We build assembly equipment and sell it through dealers, who install and look after it. They are asking for a four-axis SCARA robot arm for pick-and-place and light pressing.

1. Payload 10 kg, reach 700 mm, vertical stroke 300 mm. The tool must also work as near as 260 mm to the shoulder axis.
2. The tool end rises to at least 100 mm above the mounting face and goes down to at least 150 mm below it. Tools clamp on a 25 mm h7 shaft with a flat, over 25 mm, and need a 16 mm passage through it.
3. Single-axis speeds of at least 300°/s (shoulder), 600°/s (elbow), 1.2 m/s (lift) and 600°/s (roll). Shoulder swing 120° and roll 300°, each way. It returns to a point within 0.025 mm.
4. It presses down with 250 N. A 100 N hand may lean on the arm where users plug in.
5. The load mustn't drop when power fails, and can be released by hand at the arm. A runaway arm is caught within its swing; parts may be renewed afterwards.
6. The foot fits our pedestal: top 220 mm square, four M8 on a 150 mm square, two 6 mm dowels 116 mm apart, 1 mm outside the front bolt row.
7. At most 800 mm high above the foot and 30 kg, for two people to lift.
8. Our cabinet runs on 230 V and feeds 1,750 W of motors through an 18 mm power cable and a 12 mm signal cable.
9. Users need 15 wires and three air lines (6, 6 and 4 mm) from base to arm.
10. Dry indoor use, IP20. Positions survive unplugging and renewal of any backup supply. Dealers set zeros with hand tools.
11. 600 a year, at a works cost under €4,000.

We have machining, sheet metal, painting and assembly in house, with suppliers for castings, forgings, mouldings, extrusions, printed parts, gears and electronics.

**Design reasoning**

**What hangs on the shoulder**

Lifting 10 kg at 10 m/s² takes 10 × (9.8 + 10) = 198 N, which is 139 N m at 700 mm. The 250 N press gives 175 N m, but it pushes the arm up, against its own weight. With that weight added, I estimate 240 N m for the lift, so lifting governs the shoulder's bearing. The payload's inertia about the shoulder is 10 × 0.7² = 4.9 kg m², and about 10 kg m² with the arm. A return within 0.025 mm at 700 mm means 0.002° at the shoulder.

**Where to split 700 mm**

Two arms of 350 mm fold closest, but the payload then has 1.2 kg m² about the elbow. With 425 + 275 mm it has 0.76, which lets a smaller gear do the work. Reaching in to 260 mm asks for 144° of elbow swing. I allow 150°, which gives 232 mm. The roll housing hangs level with the inner arm, and at 150° its narrowed tail passes the arm's flank by about 18 mm. The shoulder swings ±132°.

**Gears without play**

A planetary gear with one arc minute of play would let the tool wander 0.2 mm. Shoulder, elbow and roll therefore get strain wave gears with crossed roller bearings.

- Shoulder: size 25, 100:1, with a 750 W motor. Its peak of 204 N m takes 2.04 N m, before losses, from a motor rated at 2.39, and gives about 20 rad/s², so 300°/s is reached in roughly a quarter of a second.
- Elbow: size 20, 50:1, with 400 W. The peak of 73 N m takes 1.46 N m, above the motor's continuous 1.27, so only in bursts.

Both motors stand on their joint's axis. Hollow gears with belts would leave room for cables through the joints, but add a belt drive to each and cost more. With the works cost in mind, I keep solid shafts and lead the cables outside. The joint flanges are bored through, so that each motor goes in with its wave generator attached. A turned ring on the motor and an O-ring close that bore.

**One shaft that lifts and turns**

A separate screw beside a splined shaft needs a carriage and a guide as long as the stroke. A ball screw spline puts both on one 25 mm shaft, bored 18 mm. A turning screw nut lifts it and a spline nut turns it. Its length adds up: 29 mm for the tool, 17 for the lower collar with buffer and gap, 211 over both nuts, 306 for stroke, overtravel and the upper buffer, and 17 for the upper collar, which makes 580 mm.

The lift motor gives 1.27 × 52/40 × 2π/0.025 × 0.9 = 370 N. At 1.35 m/s the nut turns at 3,240 rpm and the motor at 4,212. Roll has a 200 W motor, a 1:1 belt and a hollow size 20 gear. Its circular spline is the output, so 50:1 becomes 51:1, and 705°/s needs 5,990 rpm of the motor's 6,000. Turning the shaft alone would screw it up or down, so the controller turns the lift motor along with roll.

The roll motor's shaft runs down through the lift belt's loop, which keeps both motors between elbow and quill. Both belts are tensioned by sliding the motor plates in their slots.

**Catching a runaway arm**

At 360°/s the shoulder carries ½ × 10 × 6.28² = 200 J. A polyurethane buffer with a 5 mm wall meets an M12 screw 1° past the limit. Over those 5 mm the mean force is 40 kN. An M12 screw of grade 12.9, left unplated as zinc plating can embrittle it, shears at about 84 × 720 = 60 kN, but bending comes on top. The buffer's force climbs as it is crushed, to at least 2 × 40 = 80 kN, so the screw can shear off. The shoulder's stops need a far longer crush path, for which its swing can give up the 12° beyond the brief's 120°; their screws, and the elbow's stops, have to be worked out for peak force and bending. The model that follows still has the old stops and brake supply; it can't be released until both are changed. Buffer and screws are renewed after such a crash. The elbow has the same buffer and M8 screws. At 720°/s the payload alone brings ½ × 0.76 × 12.6² = 60 J, which makes at least 24 kN in the same way. An M8 screw of the usual grade 8.8 shears at about 37 × 480 = 18 kN, so the elbow needs a longer crush path too. The lift has a buffer ring at either end.

A 24 V brake on the lift motor holds the load, with a release button on the arm's panel. The load could still turn the shaft, with 109 × 0.025/2π = 0.43 N m, but it would have to drive the roll gear backwards. That needs a test.

**Cables over the top**

One conduit arches from the base to the outer arm, past the inner arm. Both its fittings swivel, and a clamp under each takes pull and twist off the plugs. It carries the motor, encoder and brake leads, earth, 15 user wires and three air lines. The arm's panel stands on four posts and a bracket, so the cover carries none of the hand's load and lifts off over the panel. With 100 N right over the socket's cut-out, the 2 mm plate sees 2,360 N mm on 24 mm³, or 98 MPa, against at least 340 MPa yield for its HC340LA sheet. With all 100 N over the bracket, its legs see about 23 MPa.

A backup cell keeps the encoders' turn counts. Its holder has two bays, so the new cell goes in before the old one comes out.

**Castings at 600 a year**

Milling the inner arm from solid starts with a 9 kg block. High-pressure die casting needs dearer tools than 600 a year repay, and sand casting leaves rougher and less exact walls. I choose gravity die casting in A356 for base, inner arm, outer arm frame and roll housing, with draft on the drawn walls and milling only at seats and faces. The inner arm is open below. With 240 N m on a section of about 390,000 mm⁴ it sees some 22 MPa. Its diagonal ribs stiffen it against the twist of a bent elbow.

Flanges, pulleys and the nut's support are turned from 6061, where fits have to run true. Panels and brackets are laser-cut steel, which needs no tooling. The cover has a turret, a window and screw channels, so it is injection moulded in PC-ABS.

**Building and servicing it**

The shoulder drive goes into the base from above, then the inner arm. The outer arm is built on the bench. Its quill is stroked before the nut support is screwed down, so that the nuts line up within the seat's 0.1 mm of play. Once the outer arm is screwed onto the inner one, the elbow motor, harness, panel and cover follow, and last the base's plates. Shoulder, elbow and roll have pairs of notches that a 3 mm key enters at zero. The same key sets the lift between buffer and spline nut.

**Check against the brief**

- Payload: the lift motor holds it with 109 of its 370 N, and has a peak of 1,000 N for speeding up. The shoulder's bearing takes an estimated 240 of its 258 N m, so the controller caps the lift at 10 m/s². That is too close for an estimate: the moment has to be worked out from the weighed parts, with the forces of the swing, before release. To be tested.
- Reach 700 mm, stroke 300 mm, inner limit 232 mm: met.
- Tool end from 114 mm above to 186 mm below the foot: met. The robot therefore can't stand in the middle of a table.
- Tool shaft 25 h7 with a flat, 29 mm free, 18 mm passage: met.
- Speeds 360°/s, 720°/s, 1.35 m/s and 705°/s: met, for one axis at a time. Three of the motors run close to 6,000 rpm at these figures. Greased gears of the shoulder's size are often limited to about 5,600 rpm, or 336°/s, which still meets the 300.
- Shoulder ±132°, of which the new stops may take 12°, roll ±360°: met.
- Return within 0.025 mm: to be tested.
- Press of 250 N: the lift motor gives 370 N; the whole load path is to be tested.
- Hand on the panel: met, with 98 MPa along its middle. At an edge, one side of the plate takes more than its share, up to 2,360 / 12 = 197 MPa. Plain DC01 sheet may yield at 140, so the plate is of HC340LA, with at least 340, as a thicker one would keep the user's plug from seating. The edge is to be tested.
- Load held without power: to be tested, with the roll gear. Release at the arm: met only while the cabinet supplies the brake's 24 V; missed in a power cut. The brake and its button need a battery-backed 24 V feed that works without the controller. It is one more part for the cabinet, so the buyer has to agree to it.
- Runaway arm: missed, with 80 kN on a shoulder screw that shears at 60, and 24 on an elbow screw that shears at 18; to be tested once the stops are changed.
- Pedestal: met. The foot reaches 103 mm from the bolt square's centre; the glands overhang behind.
- Height: the quill reaches 697 mm. The conduit arches to about 700 mm and hangs free, so its height over the full swing is to be tested.
- Mass: specified as 24 kg; a rough sum of the parts gives 26 kg. Met either way.
- Cabinet: 750 + 400 + 400 + 200 = 1,750 W at 230 V, with glands for both cables. Met.
- User wires and air lines: met, with a 15-way socket and fittings for 6, 6 and 4 mm at either end.
- IP20: met. The widest gap is 9 mm, round the quill, and IP20 has to keep out 12.5.
- Positions kept, zeros by hand: met by layout; the cell change is to be tested.
- Works cost: not costed, so the €4,000 isn't shown; quotes for the bought parts and castings have to be summed with our own work before release. Outside cabling, shared size 20 gearing and untooled sheet parts serve it.

design.py (build123d, millimetres) builds the pieces and their assembly, and ends with product, the parts list, where each made piece names the folder of its shop programs. Its other words: bodies: what moves as one, the first standing still; joins: how the copies of a body hold; joints: a tree, each at 0 in the pose drawn; flexible: thin and springy; stops: copies that meet at the end of a range; couples: gears, screws, belts and cables; cables: drawn only; order: each copy with the way it comes from, and how far; show: about six seconds of the product at work; stands: false if it is held, hung or bolted down; mounted: what a wall, door or bench holds; yearly: how many are made in a year; spec: the ratings, loads, sizes and flows of such a product; drives: what moves each axis; tools: tool points with their payload; unit: two parts of one bought reducer or screw; tolerances: datums, sizes and fits that matter, by piece. Part 1 of 4:

FILE: design.py
"""Four-axis SCARA robot: 10 kg payload, 700 mm reach, 300 mm stroke."""

import functools
import math
from types import SimpleNamespace as Sizes

from build123d import *


def polar(r, angle, about=(0, 0)):
    return (about[0] + r * math.cos(math.radians(angle)), about[1] + r * math.sin(math.radians(angle)))


def circle_of(d, count, first=0, about=(0, 0)):
    return [polar(d / 2, first + k * 360 / count, about) for k in range(count)]


def both_sides(*spots):
    return [(x, side * y) for x, y in spots for side in (1, -1)]


def slope(angle):
    return math.tan(math.radians(angle))


# ---------------------------------------------------------------- axes and pose
INNER_LENGTH, OUTER_LENGTH, STROKE = 425, 275, 300
J1_LIMIT, J2_LIMIT, J4_LIMIT = 132, 150, 360
OVERTRAVEL, OVERSWING = 3, 1  # from the controller's limits to the buffers: mm on the lift, degrees at shoulder and elbow
J1_POSE, J2_POSE = -98, 97  # from the base's front, which looks along -x
ELBOW_AT, QUILL_AT = (INNER_LENGTH, 0), (OUTER_LENGTH, 0)  # on the inner and on the outer arm

# Heights above the floor
BASE_H = 165
ARM_Z, ARM_H = 182, 51
FRAME_Z, FRAME_H = 247, 68
COVER_Z, COVER_H = FRAME_Z + FRAME_H, 128
QUILL_Z, QUILL_L = 114, 580

# ---------------------------------------------------------------- fasteners and fits
PITCH = {2.5: 0.45, 3: 0.5, 4: 0.7, 5: 0.8, 6: 1, 8: 1.25, 12: 1.75}
CLEAR = {2.5: 2.9, 3: 3.4, 4: 4.5, 5: 5.5, 6: 6.6, 12: 12.5}
HEAD = {2.5: 4.5, 3: 5.5, 4: 7, 5: 8.5, 6: 10, 8: 13, 12: 18}
COUNTERBORE = {3: 6, 4: 7.5, 5: 9.5}
RUN_OUT = 3  # pitches of core hole under a blind thread
FIT, SPIGOT_FIT = 0.03, 0.1  # come off the diameter of shafts and pilots, and of spigots in castings
SEAT_PLAY = 0.08  # is added to a milled seat that takes a bought ring
PRESS = 0.04  # comes off a bore that a bearing is pressed into
PLAY = 0.05  # a side, between the rings of a bought unit
LEAD_IN = 0.5
EDGE_BREAK = 0.3  # the chamfer mill takes this off the castings' open edges; left undrawn
STOCK = 1.5  # left on cast faces that are machined
DOWEL_D, DOWEL_L, DOWEL_HOLE, DOWEL_CORE = 4, 14, 3.97, 3.8
DOWEL_IN, DOWEL_ROOM, DOWEL_VENT = 8, 9, 3  # pressed in to the end of the reamed part; the depth of the hole that it finds; the knock-out hole behind it
DIAMOND_D, DIAMOND_LAND, DIAMOND_ANGLE = 3.98, 0.8, 60  # the second pin of a pair bears only on two lands, across the line to the first
DOWEL_POSITION = 0.06  # the zone that holds the axis of each dowel hole in the inner arm
ZERO_W, ZERO_DEPTH = 3, 4  # shoulder, elbow and roll each have two notches, which a 3 mm key enters together at zero

# ---------------------------------------------------------------- end stops of shoulder and elbow
# The moving half is a polyurethane sleeve round the head of an M12 screw
BUFFER_SCREW, BUFFER_D, BUFFER_H, BUFFER_GRIP, BUFFER_THREAD, BUFFER_BOSS = 12, 28, 13, 1, 22, 26


def stop_angle(limit, r, screw):
    """Where a stop screw stands on the buffer's circle, to be met just past the limit."""
    return limit + OVERSWING + 2 * math.degrees(math.asin((BUFFER_D + HEAD[screw]) / 4 / r))


# ---------------------------------------------------------------- servo motors
FLANGE_80 = dict(side=80, ear=8, pilot=70, shaft=19, shaft_l=35, key=6, key_l=16, end_screw=6, bolts=circle_of(90, 4, 45))
FLANGE_60 = dict(side=60, ear=7, pilot=50, shaft=14, shaft_l=30, key=5, key_l=20, end_screw=5, bolts=circle_of(70, 4, 45))
SHOULDER_MOTOR = Sizes(**FLANGE_80, body=90, brake=0)  # 750 W
ELBOW_MOTOR = Sizes(**FLANGE_60, body=75, brake=0)  # 400 W
LIFT_MOTOR = Sizes(**FLANGE_60, body=73, brake=26)  # 400 W with brake
ROLL_MOTOR = Sizes(**FLANGE_60, body=58, brake=0)  # 200 W
MOTOR_PILOT_H, ENCODER_H = 3, 20
JOURNAL_STEP, JOURNAL_H = 1.5, 4  # the shaft's shoulder
SOCKET_H, SOCKET_DROP, PLUG_H = 5, 10, 10
# Each plug has two unlike contact blocks (place, length, width), and enters no other kind's socket
MOTOR_PLUG = Sizes(l=24, w=14, keys=((-7, 6, 9), (7, 6, 6)))
ENCODER_PLUG = Sizes(l=20, w=12, keys=((-6, 4, 10), (5, 5, 3)))
BRAKE_PLUG = Sizes(l=16, w=10, keys=((-4.5, 5, 4), (4, 3, 7)))
HARNESS_PLUG = Sizes(l=40, w=14, keys=((-11, 14, 8), (12, 12, 5)))

# ---------------------------------------------------------------- strain wave joints
# Hat-type units of size 25 and 20
SHOULDER = Sizes(
    motor=SHOULDER_MOTOR, ratio=100, screw=4, d=110, length=34, ring_from=6, spline_d=88, teeth_d=64, teeth_h=14,
    spline_bolts=circle_of(80, 12), ring_bolts=[polar(51, a + b) for a in (45, 135, 225, 315) for b in (-15, 0, 15)], dowels=circle_of(102, 2),
    insert_d=70, insert_bore=24, insert_step=12, insert_ring=(64, 2),
    o_rings=(68, 88), seal_d=32, seal_h=7, spline_dowel=polar(40, 15), mount_dowel=polar(60.5, 180), zero_notch=(58, 0),
    flange_d=134, flange_h=11, spigot_d=106, spigot_h=9, seat=6, grip=8.5, mount_screw=5, mount_bolts=circle_of(121, 6, 30), posts=[],
)
ELBOW = Sizes(
    motor=ELBOW_MOTOR, ratio=50, screw=3, d=90, length=28.5, ring_from=5, spline_d=72, teeth_d=51, teeth_h=11,
    spline_bolts=circle_of(65, 12), ring_bolts=circle_of(83, 12, 15), dowels=circle_of(82, 2),
    insert_d=56, insert_bore=22, insert_step=7, insert_ring=(51.5, 1.5),
    o_rings=(54, 72), spline_dowel=polar(32.5, 15), mount_dowel=polar(48, 150), zero_notch=(48, 90),
    flange_d=104, flange_h=8, spigot_d=88, spigot_h=10, seat=4, grip=9, mount_screw=4, mount_bolts=circle_of(96, 6), posts=both_sides((-37, 10)),
)
O_RING_CORD, O_RING_GROOVE = 1.5, (2.1, 1.15)
O_RING_STRETCH = 0.15  # a side: each ring clings to its groove's inner wall while the joint is closed
FLANGE_THREAD = 9.5
CAM_CAP = 4  # the wave generator's closed end, on the motor shaft's end
FLEX_WALL, FLEX_TUBE, FLEX_FLANGE = 0.8, 0.4, 3  # the flexspline: under its teeth, its tube and diaphragm, and its brim
INSERT_SQUEEZE, SEAL_SINK = 0.24, 1  # of the cord of the O-ring round each motor's insert; the lip seal under its plate's face


def cam_d(gear):
    """The wave generator's mean diameter."""
    return gear.teeth_d - 2 * (FLEX_WALL + PLAY)


def cam_way(gear):
    """The bore that lets the wave generator through: 1 or more over its ellipse's major axis."""
    return math.ceil(cam_d(gear) + gear.teeth_d / gear.ratio + 1)


# ---------------------------------------------------------------- base
BASE_R, BASE_REAR, BASE_WALL, BASE_CEILING, BASE_EDGE = 61, 135, 7, 10, 2
COLLAR_Z, COLLAR_BLEND, COLLAR_SLOPE, COLLAR_RUN_OUT = 145, 10, 35, 50
FOOT_FRONT, FOOT_W, FOOT_H, FOOT_CORNER, FOOT_BLEND = -57, 174, 10, 6, 3.5
FOOT_PITCH, FOOT_FIRST = 150, -43
FOOT_HOLES = both_sides((FOOT_FIRST, FOOT_PITCH / 2), (FOOT_FIRST + FOOT_PITCH, FOOT_PITCH / 2))  # for M8 floor bolts
FOOT_HOLE_D, FOOT_SPOT_D, FOOT_SPOT_Z = 9, 20, 9
FOOT_DOWELS, FOOT_DOWEL_D = both_sides((-44, 58)), 6
BASE_DRAFT, BASE_THREAD = 1, 11.5
REAR_WALL, REAR_WINDOW, REAR_WINDOW_CORNER = 10, (88, 15, 152), 6  # the window's width, sill and lintel
REAR_CORNER, REAR_POST = 9, 14  # the inside radius, and the depth of the two posts that it leaves, which feed the sill as the casting freezes
REAR_SCREWS = [(side * 50, z) for z in (7.5, 83, 158) for side in (1, -1)]  # y, z
SILL_H, HATCH_R, HATCH_REAR = 12, 45, 112  # the opening in the foot
BOTTOM_R, BOTTOM_REAR, BOTTOM_CORNER, BOTTOM_T, BOTTOM_RECESS = 57, 120, 11, 3, 3.5
BOTTOM_SCREWS = [*both_sides(polar(50, 135), (30, 50), (102, 50))]
BASE_EARTHS = both_sides((118, 8))  # on the sill: for the arm's earth lead and for the trunk's
CONDUIT_AT, CONDUIT_THREAD = (108, 0), (32, 1.5)
J1_STOP_R, J1_STOP_SCREW = 83, 12
J1_STOPS = both_sides(polar(J1_STOP_R, 180 - stop_angle(J1_LIMIT, J1_STOP_R, J1_STOP_SCREW)))  # with the buffer crushed flat, the arm still clears the conduit
SPACER_D, SPACER_H = 20, 4

# Brackets of 3 mm sheet
BRACKET_T, BRACKET_BEND, BRACKET_CORNER = 3, 3, 2

# The harness is clamped under each conduit fitting, in a rubber bush between a bracket and a saddle; sizes from the bundle's axis
BUNDLE_D, BUSH_D, BUSH_SQUEEZE = 17.5, 24, 0.5
SADDLE_R, SADDLE_W, SADDLE_T, SADDLE_PITCH = BUSH_D / 2 - BUSH_SQUEEZE, 12, 1.5, 36
CLAMP_W, CLAMP_FOOT, CLAMP_LEG, CLAMP_DROP = 48, 32, 20, 12  # the drop is from the foot to the saddle's middle
CLAMP_BOLTS, CLAMP_THREAD = both_sides((26, 16)), 9
CLAMP_PAD, CLAMP_PAD_Z = (30, 80), BASE_H - BASE_CEILING - 4  # under the base's ceiling; it runs into both stop bosses, and feeds them as the casting freezes
BASE_CLAMP_BOLTS = [(CONDUIT_AT[0] - x, y) for x, y in CLAMP_BOLTS]

# Rear plate; places are y, z
REAR_T, REAR_W, REAR_Z = 2, 116, (2, 163)
POWER_GLAND, SIGNAL_GLAND, GLAND_THREAD = (-24, 84), (24, 36), (25, 1.5)
REAR_AIR = [(-33, 141), (-33, 118), (-10, 130)]  # the last is the 4 mm line
REAR_SOCKET, EARTH_STUD = (22, 138), (-35, 25)
# The backup cell is changed from outside, under a lid; the new one goes into the free bay before the old one comes out
CELL_AT, CELL_OPENING, CELL_BAYS, CELL_SCREW_PITCH = (22, 93), (33, 53), (8, -8), 65
CELL_BOX_SCREWS = [(way * 12, way * CELL_SCREW_PITCH / 2) for way in (1, -1)]
CELL_LID_SCREWS, CELL_LID_LAP, CELL_LID_TAB = both_sides((0, CELL_SCREW_PITCH / 2)), 2.5, 10
POWER_SOCKET_AT, POWER_SOCKET, POWER_SOCKET_PITCH, POWER_BAYS = (-19, 49), (44, 34, 30), 30, (8, -8)  # for the harness and the shoulder motor
AIR_THREAD, AIR_TAIL = (12, 1), 14
SOCKET_SHELL, SOCKET_CUT, SOCKET_PITCH = (24.7, 7.9), (27, 11), 33.3  # D-sub, shell size A

# Encoder board on the bottom cover
BOARD_AT, BOARD_SIZE, BOARD_T = (80, 0), (56, 80), 1.6
STANDOFF_D, STANDOFF_L = 4.2, 10
BOARD_HOLES = both_sides((-23, 35), (23, 35))
BOARD_Z = BOTTOM_RECESS - BOTTOM_T + STANDOFF_L
TRUNK_SOCKET, CELL_SOCKET, BOARD_SOCKET_H = (20, 14), (20, -14), 7
ENCODER_SOCKETS = [(-17, 18), (-17, -18), (0, 18), (0, -18)]

# ---------------------------------------------------------------- inner arm
ARM_HEAD_R, ARM_W, ARM_BLEND, ARM_DRAFT, ARM_EDGE = 61, 102, 30, 2, 2
ARM_WALL, ARM_TOP, ARM_RIB, ARM_BAYS, ARM_CORNER = 9, 10, 7, 4, 6  # open below, with diagonal ribs
ARM_RIBS = (100, 356)  # from and to, along the arm
ARM_KNOTS = [(ARM_RIBS[0] + k * (ARM_RIBS[1] - ARM_RIBS[0]) / ARM_BAYS, (ARM_W / 2 - ARM_WALL) * (-1) ** k) for k in range(ARM_BAYS + 1)]  # where the ribs meet the walls
ARM_GREASE_D, ARM_ELBOW_POCKET = 80, (92, 21)
ARM_SHOULDER_SEAT = BASE_H + SHOULDER.seat + SHOULDER.length - ARM_Z
ARM_ELBOW_SEAT = FRAME_Z - ELBOW.seat - ELBOW.length - ARM_Z
ARM_SHOULDER_BORE, ARM_ELBOW_BORE = SHOULDER.d + SEAT_PLAY, ELBOW.d + SEAT_PLAY
ARM_SCREW_SINK, ARM_ELBOW_SPOT = 4.5, 22
J2_STOP_R, J2_STOP_SCREW = 67, 8
J2_STOPS = both_sides(polar(J2_STOP_R, stop_angle(J2_LIMIT, J2_STOP_R, J2_STOP_SCREW), ELBOW_AT))  # with the buffer crushed flat, the roll housing still clears the arm
J2_STOP_PAD, J2_STOP_THREAD = (40, 66), 19  # under the two screws
ELBOW_RING_BOLTS = [(INNER_LENGTH + x, y) for x, y in ELBOW.ring_bolts]
ELBOW_DOWELS = [(INNER_LENGTH + x, y) for x, y in ELBOW.dowels]

# ---------------------------------------------------------------- belts and pulleys, HTD 5M
BELT_PITCH, BELT_W, BELT_BACK, PITCH_LINE = 5, 9, 1.6, 0.57
GROOVE_R, GROOVE_DEPTH, GROOVE_FLARE, GROOVE_TIP = 1.6, 2.2, 6, 0.5  # ISO 13050 H5M: bottom radius, depth, flank angle and tip radius
ROLL_TEETH, LIFT_MOTOR_TEETH, LIFT_NUT_TEETH = 30, 40, 52
ROLL_BELT, LIFT_BELT = 320, 550
PULLEY_HUB_D, PULLEY_FACE, PULLEY_RIM, PULLEY_RIM_H = 28, 10, 2, 2
PULLEY_H, END_WASHER = FLANGE_60["shaft_l"] - JOURNAL_H + 1, (18, 2)  # a screw in the shaft's end draws the motor's pulley against the shaft's shoulder
BELT_LIFT = (PULLEY_FACE - BELT_W) / 2
KEYWAY_TO = 9.3  # DIN 6885, for the 14 mm shaft


def pulley_r(teeth):
    return teeth * BELT_PITCH / math.tau - PITCH_LINE


def belt_centres(length, small, large):
    free = length - (small + large) * BELT_PITCH / 2
    return (free + math.sqrt(free**2 - 2 * ((large - small) * BELT_PITCH / math.pi) ** 2)) / 4


ROLL_MOTOR_X = OUTER_LENGTH - belt_centres(ROLL_BELT, ROLL_TEETH, ROLL_TEETH)
LIFT_MOTOR_X = OUTER_LENGTH - belt_centres(LIFT_BELT, LIFT_MOTOR_TEETH, LIFT_NUT_TEETH)
ROLL_PULLEY_Z, LIFT_PULLEY_Z, PLATE_Z = 275, 286.5, 298  # undersides of the two driven pulleys and of both motor plates
PLATE_SIZE, PLATE_WINGS, PLATE_T, PLATE_CORNER, PLATE_TRAVEL = (62, 66), (52, 110), 5, 2, 5  # motor plate
PLATE_SLOTS = both_sides((-15, 47), (15, 47))
MOTOR_PULLEY_Z = PLATE_Z + PLATE_T - JOURNAL_H - PULLEY_H
# The motors' pulleys: where the teeth start and where the set screw lies, from the free end
ROLL_DRIVE = Sizes(teeth=ROLL_TEETH, teeth_from=ROLL_PULLEY_Z - MOTOR_PULLEY_Z, screw_at=18)
LIFT_DRIVE = Sizes(teeth=LIFT_MOTOR_TEETH, teeth_from=LIFT_PULLEY_Z - MOTOR_PULLEY_Z, screw_at=6)

# ---------------------------------------------------------------- outer arm frame
TAIL_R, NOSE_R, FLANK_R, FRAME_DRAFT = 62.5, 66, 1400, 2  # the plan at the frame's rim
FRAME_WALL, FRAME_FLOOR, FRAME_INNER_DRAFT, BOSS_D = 7.5, 9, 1, 12
RIB_DROP, RIB_NARROWER = 2, 5.5
FIN_X, FIN_NOSE, FIN_W, FIN_H = (73, 120), 131, 70, 8
FIN_GAP, FIN_PITCH = 3, 5
FIN_SLOTS = [FIN_X[0] + 4 + k * FIN_PITCH for k in range(9)]
COVER_SCREWS = both_sides((221, 61.5), (-5, 53))
FRONT_POSTS, EARTH_BOSSES = both_sides((50, 28)), both_sides((72, 43))
FRAME_SPOT_Z, FRAME_BOSS_Z = 8, ELBOW.spigot_h
SUPPORT_Z, SUPPORT_PILOT = 302, 5  # the nut support's seat and its depth
SUPPORT_WAYS, SUPPORT_BOLT_R, SUPPORT_PAD_R = (30, -30, 90, -90), 52, 53
SUPPORT_BOLTS = [polar(SUPPORT_BOLT_R, way) for way in SUPPORT_WAYS]
SUPPORT_REAR_PADS = both_sides((-30, 50))  # either side of the lift belt, so that the seat takes its pull
ROLL_PLATE_BOLTS = [(ROLL_MOTOR_X + x, y) for x, y in PLATE_SLOTS]
LIFT_PLATE_BOLTS = [(LIFT_MOTOR_X + x, y) for x, y in PLATE_SLOTS]
FRAME_SUPPORT_BOLTS = [(OUTER_LENGTH + x, y) for x, y in SUPPORT_BOLTS]

# ---------------------------------------------------------------- cover and port plate
COVER_STEP, COVER_WALL, COVER_EDGE, COVER_DRAFT = 4.5, 3, 4.5, 1.8
RIDGE_X, COVER_FALL = 98, 16.6  # the roof falls from here toward the nose
CREASE = (RIDGE_X, 63.5, 90)  # where the two bevels and the flank meet
BEVEL_LEAN, BEVEL_YAW = 19, (4, -4.3)  # from upright; in plan, behind and before the ridge
TURRET_R, TURRET_H, TURRET_NECK, TURRET_FLARE = 24.5, 112, 15, 15
TURRET_LEDGE, TURRET_LEDGE_WALL, TURRET_TAPER = 1.5, 2.5, 0.5  # the step from the flare to the neck, the wall under it, and the neck's draft
RECESS_R, RECESS_DRAFT = 5.2, 1
TURRET_BLEND, CHANNEL_BLEND, STEP_BLEND = 1.5, 1.4, 1  # inside corners: at the turret's foot, behind the screw channels, and at their floors and the neck's step
COVER_GATE, COVER_GATE_W = (165, -67), 8  # the cover's gate lies under its rim
GATE_POCKET_D, GATE_POCKET_DEPTH = 14, 0.8  # in the frame's rim, for the gate's vestige
GATE_POCKET = [(COVER_GATE[0] + way * (COVER_GATE_W / 2 + 1), COVER_GATE[1] + GATE_POCKET_D / 2) for way in (-1, 1)]
PORT_X, PORT_W, PORT_T, PORT_BEND, PORT_CORNER = (-45, 165), 70, 2, 2, 6
PORT_GAP = 1  # the plate lies flush in a window, so that the cover lifts off over it and along the conduit
PORT_EARTH = (32, -14)
PORT_BUTTON, BUTTON_THREAD = (45, 8), (16, 1)
PORT_AIR = [(75, 17), (75, -17), (75, 0)]  # the last is the 4 mm line
PORT_SOCKET = 19  # down the slope from the ridge
POSTS = ELBOW.posts + FRONT_POSTS
POST_AF, POST_STUD, POST_THREAD = 10, 8, 10
PORT_Z = COVER_Z + COVER_H - PORT_T
POST_L = PORT_Z - FRAME_Z - FRAME_BOSS_Z
PORT_FRONT_SCREWS = both_sides((55.5, 26))  # down the slope from the ridge
PORT_CLAMP_BOLTS, CLAMP_STANDOFF = [(y, x) for x, y in CLAMP_BOLTS], (7.1, 14)

# The port bracket carries the plate's front: it stands between the two motors, astride the lift belt
PORTAL_X, PORTAL_FOOT, PORTAL_FLANGE = 161, 18, 17  # its web's far face; the lengths of its feet and its flange
PORTAL_LEGS, PORTAL_TOP_W = (44, 56), 66  # the legs' inner and outer edges
PORTAL_BAR, PORTAL_SHOULDER, PORTAL_NECK = 133, 138, 156  # heights over the feet
PORTAL_BOLTS = both_sides((150, sum(PORTAL_LEGS) / 2))
PORTAL_Z = FRAME_Z + FRAME_BOSS_Z
PORTAL_H = PORT_Z - PORTAL_Z - (PORTAL_X - RIDGE_X) * slope(COVER_FALL)

# ---------------------------------------------------------------- roll housing, from its top face down
POT_R, POT_H, POT_SEAM, POT_DRAFT = 44, 36, 21, 2
POT_FLANGE_R, POT_FLANGE_H, POT_FLANGE_DRAFT = 46.5, 9, 10
STEP_R, STEP_H = 30, 50
POT_TAIL_L, POT_TAIL_H, POT_TAIL_FLAT = 117, 19, 25
POT_TAIL_END_R, POT_TAIL_ROOT_R = 25, 37  # it narrows in plan, to pass the inner arm
POT_BELLY, POT_BELLY_STEP, EAR_R, EAR_H = 33.5, 2, 6, 10
POT_LINE_D, POT_LINE_FROM, POT_LINE_LEAN = 2, 12, 4.5  # the groove down its front
POT_EARS, POT_TAIL_BOLTS = both_sides((0, 49)), both_sides((-105, 14))
POT_DOWEL, POT_NOTCH_DEPTH = (-109, 0), 1.5
POT_BOLTS = [(OUTER_LENGTH + x, y) for x, y in POT_EARS + POT_TAIL_BOLTS]
POT_WALL, POT_POCKET_R, POT_GRIP, POT_THREAD = 4, (18, 29), 7.5, 7.5
POT_WELL, POT_CHAMBER, POT_LIP = (76, 23.5), (64, 32), (44, 3)  # two diameters and depths; bore and height
BEARING, SMALL_BEARING = (40, 52, 7), (30, 42, 7)  # 6808 and 6806

# Hollow-shaft hat-type unit of the roll axis: the elbow's size 20 gear and bearing between an output flange and an input cover, 90 x 50.
# Its outer ring stands on the housing and in the frame's bore, and its circular spline is the output. The input shaft is bored to order for the quill,
# and runs in a sealed ball bearing at each end; these take the belt's pull. Heights are from the gear's face
ROLL = Sizes(ratio=50, d=ELBOW.d, spline_d=ELBOW.spline_d, teeth_d=ELBOW.teeth_d, teeth_h=ELBOW.teeth_h, ring_bolts=ELBOW.ring_bolts, screw=ELBOW.screw,
             length=29, ring_from=8.5, ring_pilot=2, output=13.5, screw_seat=32.5, cover=35.5, lower_bearing=-8, upper_bearing=27.5,
             bore=26.5, tube_d=34, pilot_d=29, nut_pilot_d=34, pulley_bolts=circle_of(35, 4, 45))

# ---------------------------------------------------------------- ball screw spline 25 x 25
QUILL_D, QUILL_BORE, LEAD, STARTS = 25, 18, 25, 2
BALL_R, BALL_SINK, SPLINE_ROWS = 2, 1.2, 4
TOOL_FLAT = (18, 1)  # length and depth, on the 25 h7 tool end
SPLINE_NUT = Sizes(z=160, d=40, length=65, flange_d=62, flange_h=9, bolts=circle_of(51, 6))
# The slim series of rotary nut; its pulley's threads lie outside the ball track
SCREW_NUT = Sizes(d=46, length=55, body_d=56, body_h=38, flange_d=72, flange_h=6, below=6, thread=12, bolts=circle_of(64, 6), pulley_bolts=circle_of(38, 6))
CUSHION_BORE, CUSHION_D, CUSHION_H = 24.4, 35, 3  # stretched onto the quill
# The upper collar is a slit nut, screwed down on the quill's shoulder and locked by its screw; the lower one sits on a circlip
QUILL_THREAD, QUILL_RELIEF = (22, 1), (20.6, 2)
CIRCLIP = Sizes(groove_d=23.9, groove_w=1.3, t=1.2, back=3, lug=4.4, eye=2, recess_d=34, recess_h=1.5)  # DIN 471, 25 x 1.2
UPPER_COLLAR, LOWER_COLLAR = Sizes(d=40, h=17, bore=QUILL_THREAD[0], screw_r=15), Sizes(d=38, h=11, bore=QUILL_D, screw_r=15.7)
COLLAR_SLIT, COLLAR_SEAT = 1.6, 4
UPPER_COLLAR_Z = QUILL_Z + QUILL_L - UPPER_COLLAR.h
LOWER_COLLAR_Z = SPLINE_NUT.z - OVERTRAVEL - CUSHION_H - LOWER_COLLAR.h  # the lift's zero: the 3 mm key just enters between buffer and spline nut
CIRCLIP_Z = LOWER_COLLAR_Z + CIRCLIP.recess_h - CIRCLIP.t
SCREW_NUT_Z = UPPER_COLLAR_Z - CUSHION_H - STROKE - OVERTRAVEL - SCREW_NUT.length
ROLL_Z = SPLINE_NUT.z + SPLINE_NUT.length + ROLL.output  # the gear's face

# Nut support and nut pulley
SUPPORT_D, SUPPORT_T, SUPPORT_FLAT, SUPPORT_NECK_D, SUPPORT_BORE = 114, 9, 50, 80, 56
SUPPORT_RECESS, SUPPORT_THREAD = 3, 11.5
SUPPORT_SEAT = SCREW_NUT_Z + SCREW_NUT.below - SUPPORT_Z
NUT_HUB_D, NUT_HUB_BORE, NUT_HUB_GRIP, NUT_HUB_RECESS, NUT_PULLEY_POCKET = 52, 26, 10, 2, (62, 6)

# ---------------------------------------------------------------- conduit, NW 23
CONDUIT_D, CONDUIT_BORE = 28.5, 23  # over its corrugations, which are left out
FITTING_NUT, FITTING_HEX = (45, 22), (45, 16)  # across and high
ELBOW_RISE, ELBOW_BEND_R, ELBOW_ANGLE, ELBOW_YAW, ELBOW_NUT = 16, 25, 45, 15, (44, 26)
ELBOW_TUBE_R, ELBOW_BACK = 17, (18.5, 16)  # the raised back of the bend: from its middle, and wide
SWIVEL_R, SWIVEL_FROM, SWIVEL_GAP = 16, 3, 0.2  # both fittings turn about the upright, so the conduit isn't twisted
CONDUIT_ARCH = [(117, -10, 309), (184, 7, 446), (242, 75, 548), (278, 250, 648), (256, 385, 665), (185, 440, 613)]

UP = (Align.CENTER, Align.CENTER, Align.MIN)
CUT = Mode.SUBTRACT


# ================================================================ features
def rod(d, z0, z1, at=((0, 0),), mode=Mode.ADD):
    """Upright cylinders between two heights."""
    with Locations(*[(x, y, min(z0, z1)) for x, y in at]):
        Cylinder(d / 2, abs(z1 - z0), align=UP, mode=mode)


def hole(d, z0, z1, at=((0, 0),)):
    rod(d, z0, z1, at, CUT)


def tap_drill(size):
    return round(size - PITCH[size], 1)


def tap_hole(size, face, depth, at):
    """Blind threads into a face, downward if depth is negative, with the core hole beyond."""
    hole(size, face, face + depth, at)
    hole(tap_drill(size), face, face + depth + math.copysign(RUN_OUT * PITCH[size], depth), at)


def dowel_seat(face, way, at):
    """Blind reamed holes that run up (way 1) or down (way -1) from a face, with the core hole beyond."""
    hole(DOWEL_HOLE, face, face + way * DOWEL_IN, at)
    hole(DOWEL_CORE, face, face + way * (DOWEL_IN + 1), at)


def zero_notch(start, angle, z0, z1):
    """A slot that runs outward from a point."""
    with BuildSketch(mode=Mode.PRIVATE) as slot:
        SlotCenterPoint(polar(10, angle, start), start, ZERO_W)
    extrude(Pos(0, 0, min(z0, z1)) * slot.sketch, abs(z1 - z0), dir=(0, 0, 1), mode=CUT)


def lead_in(d, face, way, at=((0, 0),)):
    """The chamfer at the mouth of a bore that runs up (way 1) or down (way -1) from a face."""
    with Locations(*[Pos(x, y, face) * Rot(0 if way > 0 else 180, 0, 0) for x, y in at]):
        Cone(d / 2 + LEAD_IN, d / 2, LEAD_IN, align=UP, mode=CUT)


def chamfered(corners):
    """The points of a section given as (r, z), or (r, z, chamfer) at square corners."""
    points = []
    for before, corner, after in zip(corners[-1:] + corners, corners, corners[1:] + corners[:1]):
        here = Vector(corner[:2])
        ends = [here + (Vector(other[:2]) - here).normalized() * corner[2] for other in (before, after)] if corner[2:] else [here]
        points += [(p.X, p.Y) for p in ends]
    return points


def section(corners):
    """A half section to revolve about Z."""
    return Plane.XZ * Face(Wire.make_polygon(chamfered(corners)))


def plain_ring(bore, d, h):
    with BuildPart() as ring:
        rod(d, 0, h)
        hole(bore, 0, h)
    return ring.part


def hexagon(flats, z0, z1, mode=Mode.ADD):
    extrude(Pos(0, 0, z0) * Face(Wire.make_polygon(circle_of(flats / math.cos(math.pi / 6), 6))), z1 - z0, dir=(0, 0, 1), mode=mode)


def edges_at(part, z):
    return part.edges().filter_by(lambda e: all(abs((e @ t).Z - z) < 1e-3 for t in (0, 0.4, 1)))


def drafted(plan, z0, z1, draft):
    """Each face of a plan drawn from z0 to z1, narrowing by the draft."""
    way = Vector(0, 0, math.copysign(1, z1 - z0))
    faces = [face if face.normal_at().dot(way) > 0 else -face for face in plan.faces()]
    return [Solid.extrude_taper(Pos(0, 0, z0) * face, way * abs(z1 - z0), draft) for face in faces]


def disc(r, at=(0, 0)):
    return Pos(*at) * Face(Wire.make_circle(r))


def tapered_slot(x, small, large):
    """A small round end at x, behind a large one at the origin."""
    angle = 90 + math.degrees(math.asin((small - large) / x))
    (ax, ay), (bx, by) = polar(small, angle, (x, 0)), polar(large, angle)
    with BuildSketch() as plan:
        with BuildLine():
            ThreePointArc((ax, ay), (x - small, 0), (ax, -ay))
            Line((ax, -ay), (bx, -by))
            ThreePointArc((bx, -by), (large, 0), (bx, by))
            Line((bx, by), (ax, ay))
        make_face()
    return plan.sketch


# ================================================================ base
def d_plan(r, rear, corner=0):
    """Round at the front, square at the rear."""
    with BuildSketch() as plan:
        with BuildLine():
            ThreePointArc((0, r), (-r, 0), (0, -r))
            Polyline((0, -r), (rear, -r), (rear, r), (0, r))
        make_face()
        if corner:
            fillet(plan.vertices().group_by(Axis.X)[-1], corner)
    return plan.sketch


def ridged(plane, a, b, half, length):
    """A slab whose two faces, at a and b, swell toward the parting plane y = 0 by the draft."""
    swell = half * slope(BASE_DRAFT)
    outline = [(-half, a), (0, a - swell), (half, a), (half, b), (0, b + swell), (-half, b)]
    return Solid.extrude(plane * Face(Wire.make_polygon(outline)), plane.z_dir * length)


@functools.cache
def base_skin():
    """The base's outside; its die parts at y = 0."""
    with BuildSketch() as collar:
        add(d_plan(BASE_R, BASE_REAR + 20))
        Circle(SHOULDER.flange_d / 2)
        fillet(collar.vertices().filter_by(lambda v: 0 < v.X < BASE_R), COLLAR_RUN_OUT)
    with BuildPart() as body:
        extrude(Pos(0, 0, COLLAR_Z) * collar.sketch, BASE_H - COLLAR_Z)
        fillet(edges_at(body, BASE_H), BASE_EDGE)
        add(drafted(collar.sketch, COLLAR_Z, COLLAR_Z - COLLAR_BLEND, COLLAR_SLOPE))
        extrude(d_plan(BASE_R, BASE_REAR + 20), COLLAR_Z)
    with BuildPart() as base:
        add(body.part)
        add(ridged(Plane.YZ.offset(-100), 0, FOOT_H, FOOT_W / 2, 300))
        fillet([e for e in base.edges(Select.NEW) if abs(e.center().Z - FOOT_H) < 2 and e.center().X < BASE_REAR], FOOT_BLEND)
        with BuildSketch() as foot:
            front = FOOT_FRONT - FOOT_W / 2 * slope(BASE_DRAFT)
            Polygon((front, 0), (FOOT_FRONT, -FOOT_W / 2), (BASE_REAR, -FOOT_W / 2), (BASE_REAR, FOOT_W / 2), (FOOT_FRONT, FOOT_W / 2), align=None)
            fillet(foot.vertices().filter_by(lambda v: abs(v.Y) > 1), FOOT_CORNER)
            Circle(BASE_R)
        with BuildPart(mode=Mode.INTERSECT):
            extrude(foot.sketch, 2 * FOOT_H)
            with Locations((BASE_REAR, 0, 2 * FOOT_H)):
                Box(300, 300, BASE_H, align=(Align.MAX, Align.CENTER, Align.MIN))
    return base.part


@functools.cache
def base_room(prints=STOCK + 2):
    """The hollow that the sand core leaves, with its openings run out by prints."""
    width, sill, lintel = REAR_WINDOW
    with BuildPart() as room:
        extrude(Pos(0, 0, SILL_H) * d_plan(BASE_R - BASE_WALL, BASE_REAR - REAR_WALL, REAR_CORNER), BASE_H - BASE_CEILING - SILL_H)
        fillet(edges_at(room, SILL_H) + edges_at(room, BASE_H - BASE_CEILING), 2)
        rod(SHOULDER.flange_d, COLLAR_Z + 2, BASE_H, mode=CUT)
        rod(BUFFER_BOSS, COLLAR_Z + 2, BASE_H, J1_STOPS, CUT)
        with Locations((CONDUIT_AT[0] - CONDUIT_THREAD[0] / 2 - 2, 0, CLAMP_PAD_Z)):
            Box(*CLAMP_PAD, BASE_CEILING, align=(Align.MAX, Align.CENTER, Align.MIN), mode=CUT)
        rod(SHOULDER.spigot_d - 2 * STOCK, COLLAR_Z, BASE_H + prints)
        extrude(Pos(0, 0, -prints) * d_plan(HATCH_R, HATCH_REAR, 6), SILL_H + prints)
        with BuildSketch(Plane.YZ.offset(BASE_REAR - REAR_WALL)):
            with Locations((0, (sill + lintel) / 2)):
                RectangleRounded(width, lintel - sill, REAR_WINDOW_CORNER)
        extrude(amount=REAR_WALL + prints)
    return room.part


def make_base():
    with BuildPart() as base:
        add(base_skin())
        add(base_room(), mode=CUT)
        # Top: the shoulder flange's seat, the stops and the conduit
        hole(SHOULDER.spigot_d, COLLAR_Z, BASE_H)
        lead_in(SHOULDER.spigot_d, BASE_H, -1)
        tap_hole(SHOULDER.mount_screw, BASE_H, -BASE_THREAD, SHOULDER.mount_bolts)
        dowel_seat(BASE_H, -1, [SHOULDER.mount_dowel])
        hole(J1_STOP_SCREW, COLLAR_Z, BASE_H, J1_STOPS)
        hole(CONDUIT_THREAD[0], BASE_H - BASE_CEILING, BASE_H, [CONDUIT_AT])
        tap_hole(4, CLAMP_PAD_Z, CLAMP_THREAD, BASE_CLAMP_BOLTS)
        # Foot
        hole(FOOT_HOLE_D, 0, 2 * FOOT_H, FOOT_HOLES)
        hole(FOOT_SPOT_D, FOOT_SPOT_Z, 2 * FOOT_H, FOOT_HOLES)
        hole(FOOT_DOWEL_D, 0, 2 * FOOT_H, FOOT_DOWELS)
        extrude(d_plan(BOTTOM_R, BOTTOM_REAR, BOTTOM_CORNER), BOTTOM_RECESS, mode=CUT)
        hole(3, 0, SILL_H, BOTTOM_SCREWS)
        hole(4, 0, SILL_H, BASE_EARTHS)
        # Rear face: the middle threads run through the posts
        with Locations(Plane.YZ):
            tap_hole(4, BASE_REAR, -REAR_WALL, REAR_SCREWS)
            hole(4, BASE_REAR, BASE_REAR - REAR_POST, REAR_SCREWS[2:4])
    return base.part


def socket_cutout():
    """The panel cut-out of a D-sub, shell size A, with its screw holes."""
    with BuildSketch() as cutout:
        RectangleRounded(*SOCKET_CUT, 2)
        with GridLocations(SOCKET_PITCH, 0, 2, 1):
            Circle(CLEAR[3] / 2)
    return cutout.sketch


CELL_SCREWS = [(CELL_AT[0] + y, CELL_AT[1] + z) for y, z in CELL_BOX_SCREWS + CELL_LID_SCREWS]
POWER_SOCKET_SCREWS = [(POWER_SOCKET_AT[0] + way * POWER_SOCKET_PITCH / 2, POWER_SOCKET_AT[1]) for way in (1, -1)]


def rear_plate_flat():
    with BuildSketch() as flat:
        with Locations((0, sum(REAR_Z) / 2)):
            RectangleRounded(REAR_W, REAR_Z[1] - REAR_Z[0], 3)
        for d, spots in ((CLEAR[4], [*REAR_SCREWS, EARTH_STUD]), (GLAND_THREAD[0] + 0.4, [POWER_GLAND, SIGNAL_GLAND]), (AIR_THREAD[0] + 0.3, REAR_AIR), (CLEAR[3], CELL_SCREWS + POWER_SOCKET_SCREWS)):
            with Locations(*spots):
                Circle(d / 2, mode=CUT)
        add(Pos(*REAR_SOCKET) * socket_cutout(), mode=CUT)
        with Locations(CELL_AT):
            RectangleRounded(*CELL_OPENING, 2, mode=CUT)
    return flat.sketch


def make_rear_plate():
    with BuildPart() as plate:
        extrude(rear_plate_flat(), REAR_T)
    return plate.part


def cell_lid_flat():
    with BuildSketch() as flat:
        RectangleRounded(*(side + 2 * CELL_LID_LAP for side in CELL_OPENING), 3)
        SlotCenterToCenter(CELL_SCREW_PITCH, CELL_LID_TAB, rotation=90)
        with Locations(*CELL_LID_SCREWS):
            Circle(CLEAR[3] / 2, mode=CUT)
    return flat.sketch


def make_cell_lid():
    with BuildPart() as lid:
        extrude(cell_lid_flat(), REAR_T)
    return lid.part


STANDOFFS = [(BOARD_AT[0] + x, BOARD_AT[1] + y) for x, y in BOARD_HOLES]
SINK_D = 6.8  # for ISO 10642 M3


def bottom_cover_flat():
    with BuildSketch() as flat:
        add(d_plan(BOTTOM_R - 0.5, BOTTOM_REAR - 0.5, BOTTOM_CORNER))
        with Locations(*BOTTOM_SCREWS):
            Circle(CLEAR[3] / 2, mode=CUT)
    return flat.sketch


def make_bottom_cover():
    with BuildPart() as cover:
        extrude(bottom_cover_flat(), BOTTOM_T)
        with Locations(*BOTTOM_SCREWS):
            Cone(SINK_D / 2, CLEAR[3] / 2, (SINK_D - CLEAR[3]) / 2, align=UP, mode=CUT)
        hole(STANDOFF_D, 0, BOTTOM_T, STANDOFFS)
    return cover.part


def make_encoder_board():
    with BuildPart() as board:
        with BuildSketch():
            Rectangle(*BOARD_SIZE)
        extrude(amount=BOARD_T)
        hole(3.2, 0, BOARD_T, BOARD_HOLES)
    return board.part


SPACER_BORE = CLEAR[J1_STOP_SCREW]
SPACER_SECTION = [(SPACER_BORE / 2, 0), (SPACER_D / 2, 0, LEAD_IN), (SPACER_D / 2, SPACER_H, LEAD_IN), (SPACER_BORE / 2, SPACER_H)]


def make_stop_spacer():
    with BuildPart() as spacer:
        revolve(section(SPACER_SECTION), Axis.Z)
    return spacer.part


# ================================================================ joint flanges
def flange_section(joint):
    """From the face that lies on the casting: the reducer's side is up, the motor's down.
    It is bored through, so that the motor goes in and out with its wave generator, at the flexspline's toothed end."""
    back, top, c = -joint.spigot_h, joint.flange_h, LEAD_IN
    spigot_r, way_r, insert_r, step = (joint.spigot_d - SPIGOT_FIT) / 2, cam_way(joint) / 2, joint.insert_d / 2, back + joint.insert_step
    return [(spigot_r, back, c), (spigot_r, 0), (joint.flange_d / 2, 0, c), (joint.flange_d / 2, top, c), (joint.spline_d / 2, top, c), (joint.spline_d / 2, joint.seat),
            (way_r, joint.seat, c), (way_r, step, 0.3), (insert_r, step), (insert_r, back, c)]


def joint_flange(joint):
    back = -joint.spigot_h
    with BuildPart() as flange:
        revolve(section(flange_section(joint)), Axis.Z)
        hole(CLEAR[joint.screw], back, joint.seat, joint.spline_bolts)
        hole(COUNTERBORE[joint.screw], back, joint.seat - joint.grip, joint.spline_bolts)
        tap_hole(5, back, FLANGE_THREAD, joint.motor.bolts + joint.posts)
        dowel_seat(joint.seat, -1, [joint.spline_dowel])
        zero_notch(polar(*joint.zero_notch), joint.zero_notch[1], joint.flange_h - ZERO_DEPTH, joint.flange_h)
    return flange.part


SHOULDER_FLANGE_GRIP = 5.5


def make_shoulder_flange():
    with BuildPart() as flange:
        add(joint_flange(SHOULDER))
        hole(CLEAR[SHOULDER.mount_screw], 0, SHOULDER.flange_h, SHOULDER.mount_bolts)
        hole(COUNTERBORE[SHOULDER.mount_screw], SHOULDER_FLANGE_GRIP, SHOULDER.flange_h, SHOULDER.mount_bolts)
        hole(DOWEL_D + FIT, 0, SHOULDER.flange_h, [SHOULDER.mount_dowel])
    return flange.part


def make_elbow_flange():
    with BuildPart() as flange:
        add(joint_flange(ELBOW))
        hole(ELBOW.mount_screw, 0, ELBOW.flange_h, ELBOW.mount_bolts)
        hole(DOWEL_HOLE, 0, ELBOW.flange_h, [ELBOW.mount_dowel])  # its dowel is pressed in flush
    return flange.part


def insert_shoulder(joint):
    """Height over the motor's face of the shoulder that presses the O-ring against the flange's step."""
    return round(joint.insert_step - joint.insert_ring[1] * (1 - INSERT_SQUEEZE), 2)


def insert_outside(joint, foot, play):
    """Of the ring that goes in with the motor and closes the flange's bore, from the motor's face."""
    r, nose_r, shoulder = (joint.insert_d - play) / 2, (cam_way(joint) - SPIGOT_FIT) / 2, insert_shoulder(joint)
    return [(r, foot, 0.3), (r, shoulder, 0.3), (nose_r, shoulder), (nose_r, joint.spigot_h + joint.seat, LEAD_IN)]


def seal_plate_section():
    """It lies on the motor's pilot; its lip seal keeps the grease out of the motor that hangs under it."""
    top, seal_r, bore = SHOULDER.spigot_h + SHOULDER.seat, SHOULDER.seal_d / 2, SHOULDER.insert_bore / 2
    floor = top - SEAL_SINK - SHOULDER.seal_h
    return [(bore, MOTOR_PILOT_H), *insert_outside(SHOULDER, MOTOR_PILOT_H, SPIGOT_FIT), (seal_r, top, LEAD_IN), (seal_r, floor), (bore, floor)]


def make_shoulder_seal_plate():
    with BuildPart() as plate:
        revolve(section(seal_plate_section()), Axis.Z)
    return plate.part


def motor_adapter_section():
    """It sits on the motor's pilot, and centres the motor in a bore that the wave generator can pass."""
    pilot_r, floor, bore = ELBOW_MOTOR.pilot / 2, MOTOR_PILOT_H + 0.5, ELBOW.insert_bore / 2
    return [(pilot_r, 0, LEAD_IN), *insert_outside(ELBOW, 0, FIT), (bore, ELBOW.spigot_h + ELBOW.seat, LEAD_IN), (bore, floor), (pilot_r, floor)]


def make_elbow_motor_adapter():
    with BuildPart() as adapter:
        revolve(section(motor_adapter_section()), Axis.Z)
    return adapter.part


# ================================================================ inner arm
@functools.cache
def inner_arm_skin():
    with BuildSketch() as plan:
        Circle(ARM_HEAD_R)
        with Locations((INNER_LENGTH / 2, 0)):
            SlotCenterToCenter(INNER_LENGTH, ARM_W)
        fillet(plan.vertices().filter_by(lambda v: 0 < v.X < ARM_HEAD_R), ARM_BLEND)
    with BuildPart() as arm:
        add(drafted(plan.sketch, 0, ARM_H, ARM_DRAFT))
        fillet(edges_at(arm, ARM_H), ARM_EDGE)
    return arm.part


@functools.cache
def inner_arm_pockets():
    """The bays between the ribs, and the cored ends."""
    with BuildSketch() as bays:
        Rectangle(INNER_LENGTH, ARM_W - 2 * ARM_WALL, align=(Align.MIN, Align.CENTER))
        Circle(SHOULDER.d / 2 + ARM_RIB, mode=CUT)
        with Locations(ELBOW_AT):
            Circle(ARM_ELBOW_POCKET[0] / 2 + ARM_RIB, mode=CUT)
        SlotCenterPoint((J1_STOP_R - 20, 0), (J1_STOP_R, 0), BUFFER_BOSS, mode=CUT)
        for a, b in zip(ARM_KNOTS, ARM_KNOTS[1:]):
            SlotCenterPoint((Vector(a) + Vector(b)) / 2, b, ARM_RIB, mode=CUT)
    rounded = Sketch([offset(offset(bay, -ARM_CORNER), ARM_CORNER).face() for bay in bays.faces() if bay.area > 800])
    pockets = drafted(rounded, 0, ARM_H - ARM_TOP, ARM_DRAFT) + drafted(disc(ARM_ELBOW_POCKET[0] / 2, ELBOW_AT), 0, ARM_ELBOW_POCKET[1], ARM_DRAFT)
    pockets += drafted(disc(ARM_GREASE_D / 2), 0, ARM_H - ARM_TOP, ARM_DRAFT)
    with BuildSketch() as stop_pad:
        with Locations((J2_STOPS[0][0] - 1.5 * J2_STOP_SCREW, 0)):
            RectangleRounded(*J2_STOP_PAD, 8, align=(Align.MIN, Align.CENTER))
    pad = drafted(stop_pad.sketch, ARM_H, ARM_H - J2_STOP_THREAD, ARM_DRAFT)
    return [pocket.fillet(2.5, edges_at(pocket, pocket.bounding_box().max.Z)).cut(*pad) for pocket in pockets]

def make_inner_arm():
    with BuildPart() as arm:
        add(inner_arm_skin())
        add(inner_arm_pockets(), mode=CUT)
        # Shoulder end: on the reducer's outer ring, screwed from above
        hole(ARM_SHOULDER_BORE, 0, ARM_SHOULDER_SEAT)
        lead_in(ARM_SHOULDER_BORE, 0, 1)
        hole(CLEAR[SHOULDER.screw], ARM_SHOULDER_SEAT, ARM_H, SHOULDER.ring_bolts)
        hole(COUNTERBORE[SHOULDER.screw], ARM_H - ARM_SCREW_SINK, ARM_H, SHOULDER.ring_bolts)
        dowel_seat(ARM_SHOULDER_SEAT, 1, SHOULDER.dowels)
        hole(DOWEL_VENT, ARM_SHOULDER_SEAT, ARM_H, SHOULDER.dowels)
        zero_notch((-SHOULDER.d / 2 + ZERO_W, 0), 180, 0, ZERO_DEPTH)
        tap_hole(BUFFER_SCREW, 0, BUFFER_THREAD, [(J1_STOP_R, 0)])
        # Elbow end: the reducer is sunk in and screwed from below
        hole(ARM_ELBOW_BORE, ARM_ELBOW_SEAT, ARM_H, [ELBOW_AT])
        lead_in(ARM_ELBOW_BORE, ARM_H, -1, [ELBOW_AT])
        hole(CLEAR[ELBOW.screw], 0, ARM_ELBOW_SEAT, ELBOW_RING_BOLTS)
        hole(COUNTERBORE[ELBOW.screw], 0, ARM_ELBOW_SPOT, ELBOW_RING_BOLTS)
        dowel_seat(ARM_ELBOW_SEAT, -1, ELBOW_DOWELS)
        hole(DOWEL_VENT, 0, ARM_ELBOW_SEAT, ELBOW_DOWELS)
        zero_notch((INNER_LENGTH, -ELBOW.d / 2 + ZERO_W), -90, ARM_H - ZERO_DEPTH, ARM_H)
        hole(J2_STOP_SCREW, ARM_H - J2_STOP_THREAD, ARM_H, J2_STOPS)
    return arm.part


# ================================================================ outer arm frame
def outer_plan(grow=0):
    """Round at the elbow and at the quill, with bulging flanks tangent to both."""
    a, b = FLANK_R - TAIL_R, FLANK_R - NOSE_R
    along = (a * a - b * b + OUTER_LENGTH**2) / (2 * OUTER_LENGTH)
    centre = Vector(along, -math.sqrt(a * a - along * along))
    tail, nose = (centre + (Vector(end) - centre).normalized() * (FLANK_R + grow) for end in ((0, 0), QUILL_AT))
    with BuildSketch() as plan:
        with BuildLine():
            ThreePointArc(tail, (-TAIL_R - grow, 0), (tail.X, -tail.Y))
            RadiusArc((nose.X, -nose.Y), (tail.X, -tail.Y), FLANK_R + grow)
            ThreePointArc((nose.X, -nose.Y), (OUTER_LENGTH + NOSE_R + grow, 0), nose)
            RadiusArc(tail, nose, FLANK_R + grow)
        make_face()
    return plan.sketch


def tail_plan(grow=0):
    """Of the roll housing's tail."""
    return tapered_slot(POT_TAIL_END_R - POT_TAIL_L, POT_TAIL_END_R + grow, POT_TAIL_ROOT_R + grow)


def ear_plan(grow=0):
    """Of the roll housing's two ears."""
    with BuildSketch() as plan:
        SlotCenterToCenter(2 * POT_EARS[0][1], 2 * (EAR_R + grow), rotation=90)
    return plan.sketch


def frame_bosses():
    """Each boss: its place, the way of its rib to the wall, and its machined height."""
    return ([(spot, None, FRAME_H) for spot in COVER_SCREWS] + [((x, y), math.copysign(90, y), PLATE_Z - FRAME_Z) for x, y in ROLL_PLATE_BOLTS + LIFT_PLATE_BOLTS]
            + [(spot, None, FRAME_BOSS_Z) for spot in FRONT_POSTS + EARTH_BOSSES + PORTAL_BOLTS])


SUPPORT_FLOOR = SUPPORT_Z - FRAME_Z
SUPPORT_PAD_H = SUPPORT_FLOOR + SUPPORT_PILOT


def support_pads():
    """Six pads that stand in from the wall, on 250 degrees round the quill; the nut support's seat is cut into their tops."""
    places = [(polar(SUPPORT_PAD_R, way), way) for way in SUPPORT_WAYS] + [((x, y), math.copysign(90, y)) for x, y in SUPPORT_REAR_PADS]
    width = BOSS_D + 2 * SUPPORT_PAD_H * slope(FRAME_INNER_DRAFT)
    with BuildSketch() as pads:
        for spot, way in places:
            SlotCenterPoint(polar(10, way, spot), spot, width)
    return drafted(Pos(*QUILL_AT) * pads.sketch, 0, SUPPORT_PAD_H, FRAME_INNER_DRAFT)


@functools.cache
def frame_body(stock=0):
    """The tub with its bosses and the block of fins; stock is left on the rim and the bosses."""
    height = FRAME_H + stock
    with BuildPart() as room:
        add(drafted(outer_plan(stock * slope(FRAME_INNER_DRAFT) - FRAME_WALL), height, FRAME_FLOOR, FRAME_INNER_DRAFT))
        fillet(edges_at(room, FRAME_FLOOR), 3)
        for spot, way, z in frame_bosses():
            width = BOSS_D + 2 * z * slope(FRAME_INNER_DRAFT)
            add(drafted(disc(width / 2, spot), 0, z + stock, FRAME_INNER_DRAFT), mode=CUT)
            if way is not None:
                with BuildSketch(mode=Mode.PRIVATE) as rib:
                    with Locations(spot):
                        Rectangle(30, width - RIB_NARROWER, rotation=way, align=(Align.MIN, Align.CENTER))
                add(drafted(rib.sketch, 0, z - RIB_DROP, FRAME_INNER_DRAFT), mode=CUT)
        add(support_pads(), mode=CUT)
        add(drafted(disc(BUFFER_BOSS / 2, (J2_STOP_R, 0)), 0, BUFFER_THREAD, FRAME_DRAFT), mode=CUT)
    with BuildPart() as frame:
        add(drafted(outer_plan(FRAME_H * slope(FRAME_DRAFT)), 0, height, FRAME_DRAFT))
        add(room.part, mode=CUT)
        with BuildSketch(mode=Mode.PRIVATE) as fins:
            with Locations((FIN_X[0], 0)):
                RectangleRounded(FIN_NOSE - FIN_X[0], FIN_W, 2, align=(Align.MIN, Align.CENTER))
            with Locations((J2_STOP_R, 0)):
                RectangleRounded(BUFFER_D + 2, BUFFER_D + 4, 3, mode=CUT)
        add(drafted(fins.sketch, 0, -FIN_H, 3))
        with BuildSketch(Plane.XZ):
            Polygon((FIN_NOSE, 0), (FIN_X[1], -FIN_H), (FIN_NOSE, -FIN_H), align=None)
        extrude(amount=FIN_W, both=True, mode=CUT)
    return frame.part


# Blind threads: size, face, depth and places
FRAME_THREADS = [(4, 0, 8.5, POT_BOLTS), (5, SUPPORT_FLOOR, -13, FRAME_SUPPORT_BOLTS), (5, PLATE_Z - FRAME_Z, -12, LIFT_PLATE_BOLTS + ROLL_PLATE_BOLTS), (4, FRAME_H, -11, COVER_SCREWS)]
FRAME_ROLL_BORE = ROLL.d + SEAT_PLAY
FRAME_ELBOW_DOWEL, FRAME_POT_DOWEL = (ELBOW.mount_dowel[0], -ELBOW.mount_dowel[1]), (OUTER_LENGTH + POT_DOWEL[0], POT_DOWEL[1])


def make_frame():
    with BuildPart() as frame:
        add(frame_body())
        with Locations(*[(x, 0, -FIN_H) for x in FIN_SLOTS]):
            Box(FIN_GAP, FIN_W, FIN_H, align=UP, mode=CUT)
        # Elbow flange and stop buffer
        hole(ELBOW.spigot_d, 0, FRAME_FLOOR + 3)
        lead_in(ELBOW.spigot_d, 0, 1)
        hole(CLEAR[ELBOW.mount_screw], 0, FRAME_FLOOR, ELBOW.mount_bolts)
        hole(COUNTERBORE[ELBOW.mount_screw], FRAME_SPOT_Z, FRAME_FLOOR + 3, ELBOW.mount_bolts)
        hole(BUFFER_SCREW, 0, BUFFER_THREAD, [(J2_STOP_R, 0)])
        hole(DOWEL_D + FIT, 0, FRAME_FLOOR, [FRAME_ELBOW_DOWEL, FRAME_POT_DOWEL])
        # The seats of the roll reducer and of the nut support, finished in one set-up
        hole(FRAME_ROLL_BORE, 0, FRAME_FLOOR, [QUILL_AT])
        lead_in(FRAME_ROLL_BORE, 0, 1, [QUILL_AT])
        hole(SUPPORT_D, SUPPORT_FLOOR, SUPPORT_PAD_H, [QUILL_AT])
        lead_in(SUPPORT_D, SUPPORT_PAD_H, -1, [QUILL_AT])
        # Bosses
        for size, face, depth, spots in FRAME_THREADS:
            tap_hole(size, face, depth, spots)
        hole(5, 0, FRAME_BOSS_Z, FRONT_POSTS + PORTAL_BOLTS)
        hole(4, 0, FRAME_BOSS_Z, EARTH_BOSSES)
        # The pocket under the cover's gate
        with BuildSketch(Plane.XY.offset(FRAME_H)):
            SlotCenterPoint((COVER_GATE[0], GATE_POCKET[0][1]), GATE_POCKET[0], GATE_POCKET_D)
        extrude(amount=-GATE_POCKET_DEPTH, mode=CUT)
    return frame.part


# ================================================================ cover
ROOF = Pos(RIDGE_X, 0, COVER_H) * Rot(0, COVER_FALL, 0)  # the sloping roof, from the ridge
PORT_CENTRE = PORT_X[0] + PORT_W / 2  # of the port plate's round end


@functools.cache
def cover_hull():
    """Flanks, roof and bevelled shoulders, one edge radius under the skin, and run out below the rim."""
    lean, below = math.radians(BEVEL_LEAN), 10
    with BuildPart() as hull:
        add(drafted(outer_plan(below * slope(COVER_DRAFT) - COVER_STEP - COVER_EDGE), -below, COVER_H - COVER_EDGE, COVER_DRAFT))
        split(bisect_by=Plane(ROOF).offset(-COVER_EDGE), keep=Keep.BOTTOM)
        for x, y in both_sides(CREASE[:2]):
            for yaw in BEVEL_YAW:
                normal = (*polar(math.cos(lean), math.copysign(90 + yaw, y)), math.sin(lean))
                split(bisect_by=Plane((x, y, CREASE[2]), z_dir=normal).offset(-COVER_EDGE), keep=Keep.BOTTOM)
    return hull.part


def turret(wall):
    neck, root, r = TURRET_H - TURRET_NECK, 58, TURRET_R - wall
    step, neck_r = neck - min(wall, TURRET_LEDGE_WALL), r + TURRET_TAPER
    flare = [(neck_r + TURRET_LEDGE + (neck - z) * slope(TURRET_FLARE), z) for z in (root, step)]
    with BuildPart() as cone:
        revolve(section([(0, root), *flare, (neck_r, step), (r, TURRET_H), (0, TURRET_H)]), Axis.Z)
        ledge = edges_at(cone, step).sort_by(SortBy.RADIUS)
        fillet(ledge[-1] if wall else ledge[0], STEP_BLEND)
    return Pos(*QUILL_AT) * cone.part


def screw_recesses(wall):
    """Channels in the flanks, open to the side, that lead the driver to the screws."""
    floor, top = COVER_WALL - 2 * wall, COVER_H + 1
    with BuildSketch() as mouths:
        for x, y in COVER_SCREWS:
            SlotCenterPoint((x, y + math.copysign(10, y)), (x, y), 2 * (RECESS_R + wall + (top - COVER_WALL) * slope(RECESS_DRAFT)))
    channels = drafted(mouths.sketch, top, floor, RECESS_DRAFT)
    return channels if wall else [channel.fillet(STEP_BLEND, edges_at(channel, floor)) for channel in channels]


@functools.cache
def cover_skin():
    with BuildPart() as skin:
        add(cover_hull().solid().offset_3d([], COVER_EDGE))
        split(bisect_by=Plane.XY)
        add(turret(0))
        fillet(skin.edges(Select.NEW), TURRET_BLEND)
        add(screw_recesses(0), mode=CUT)
    return skin.part
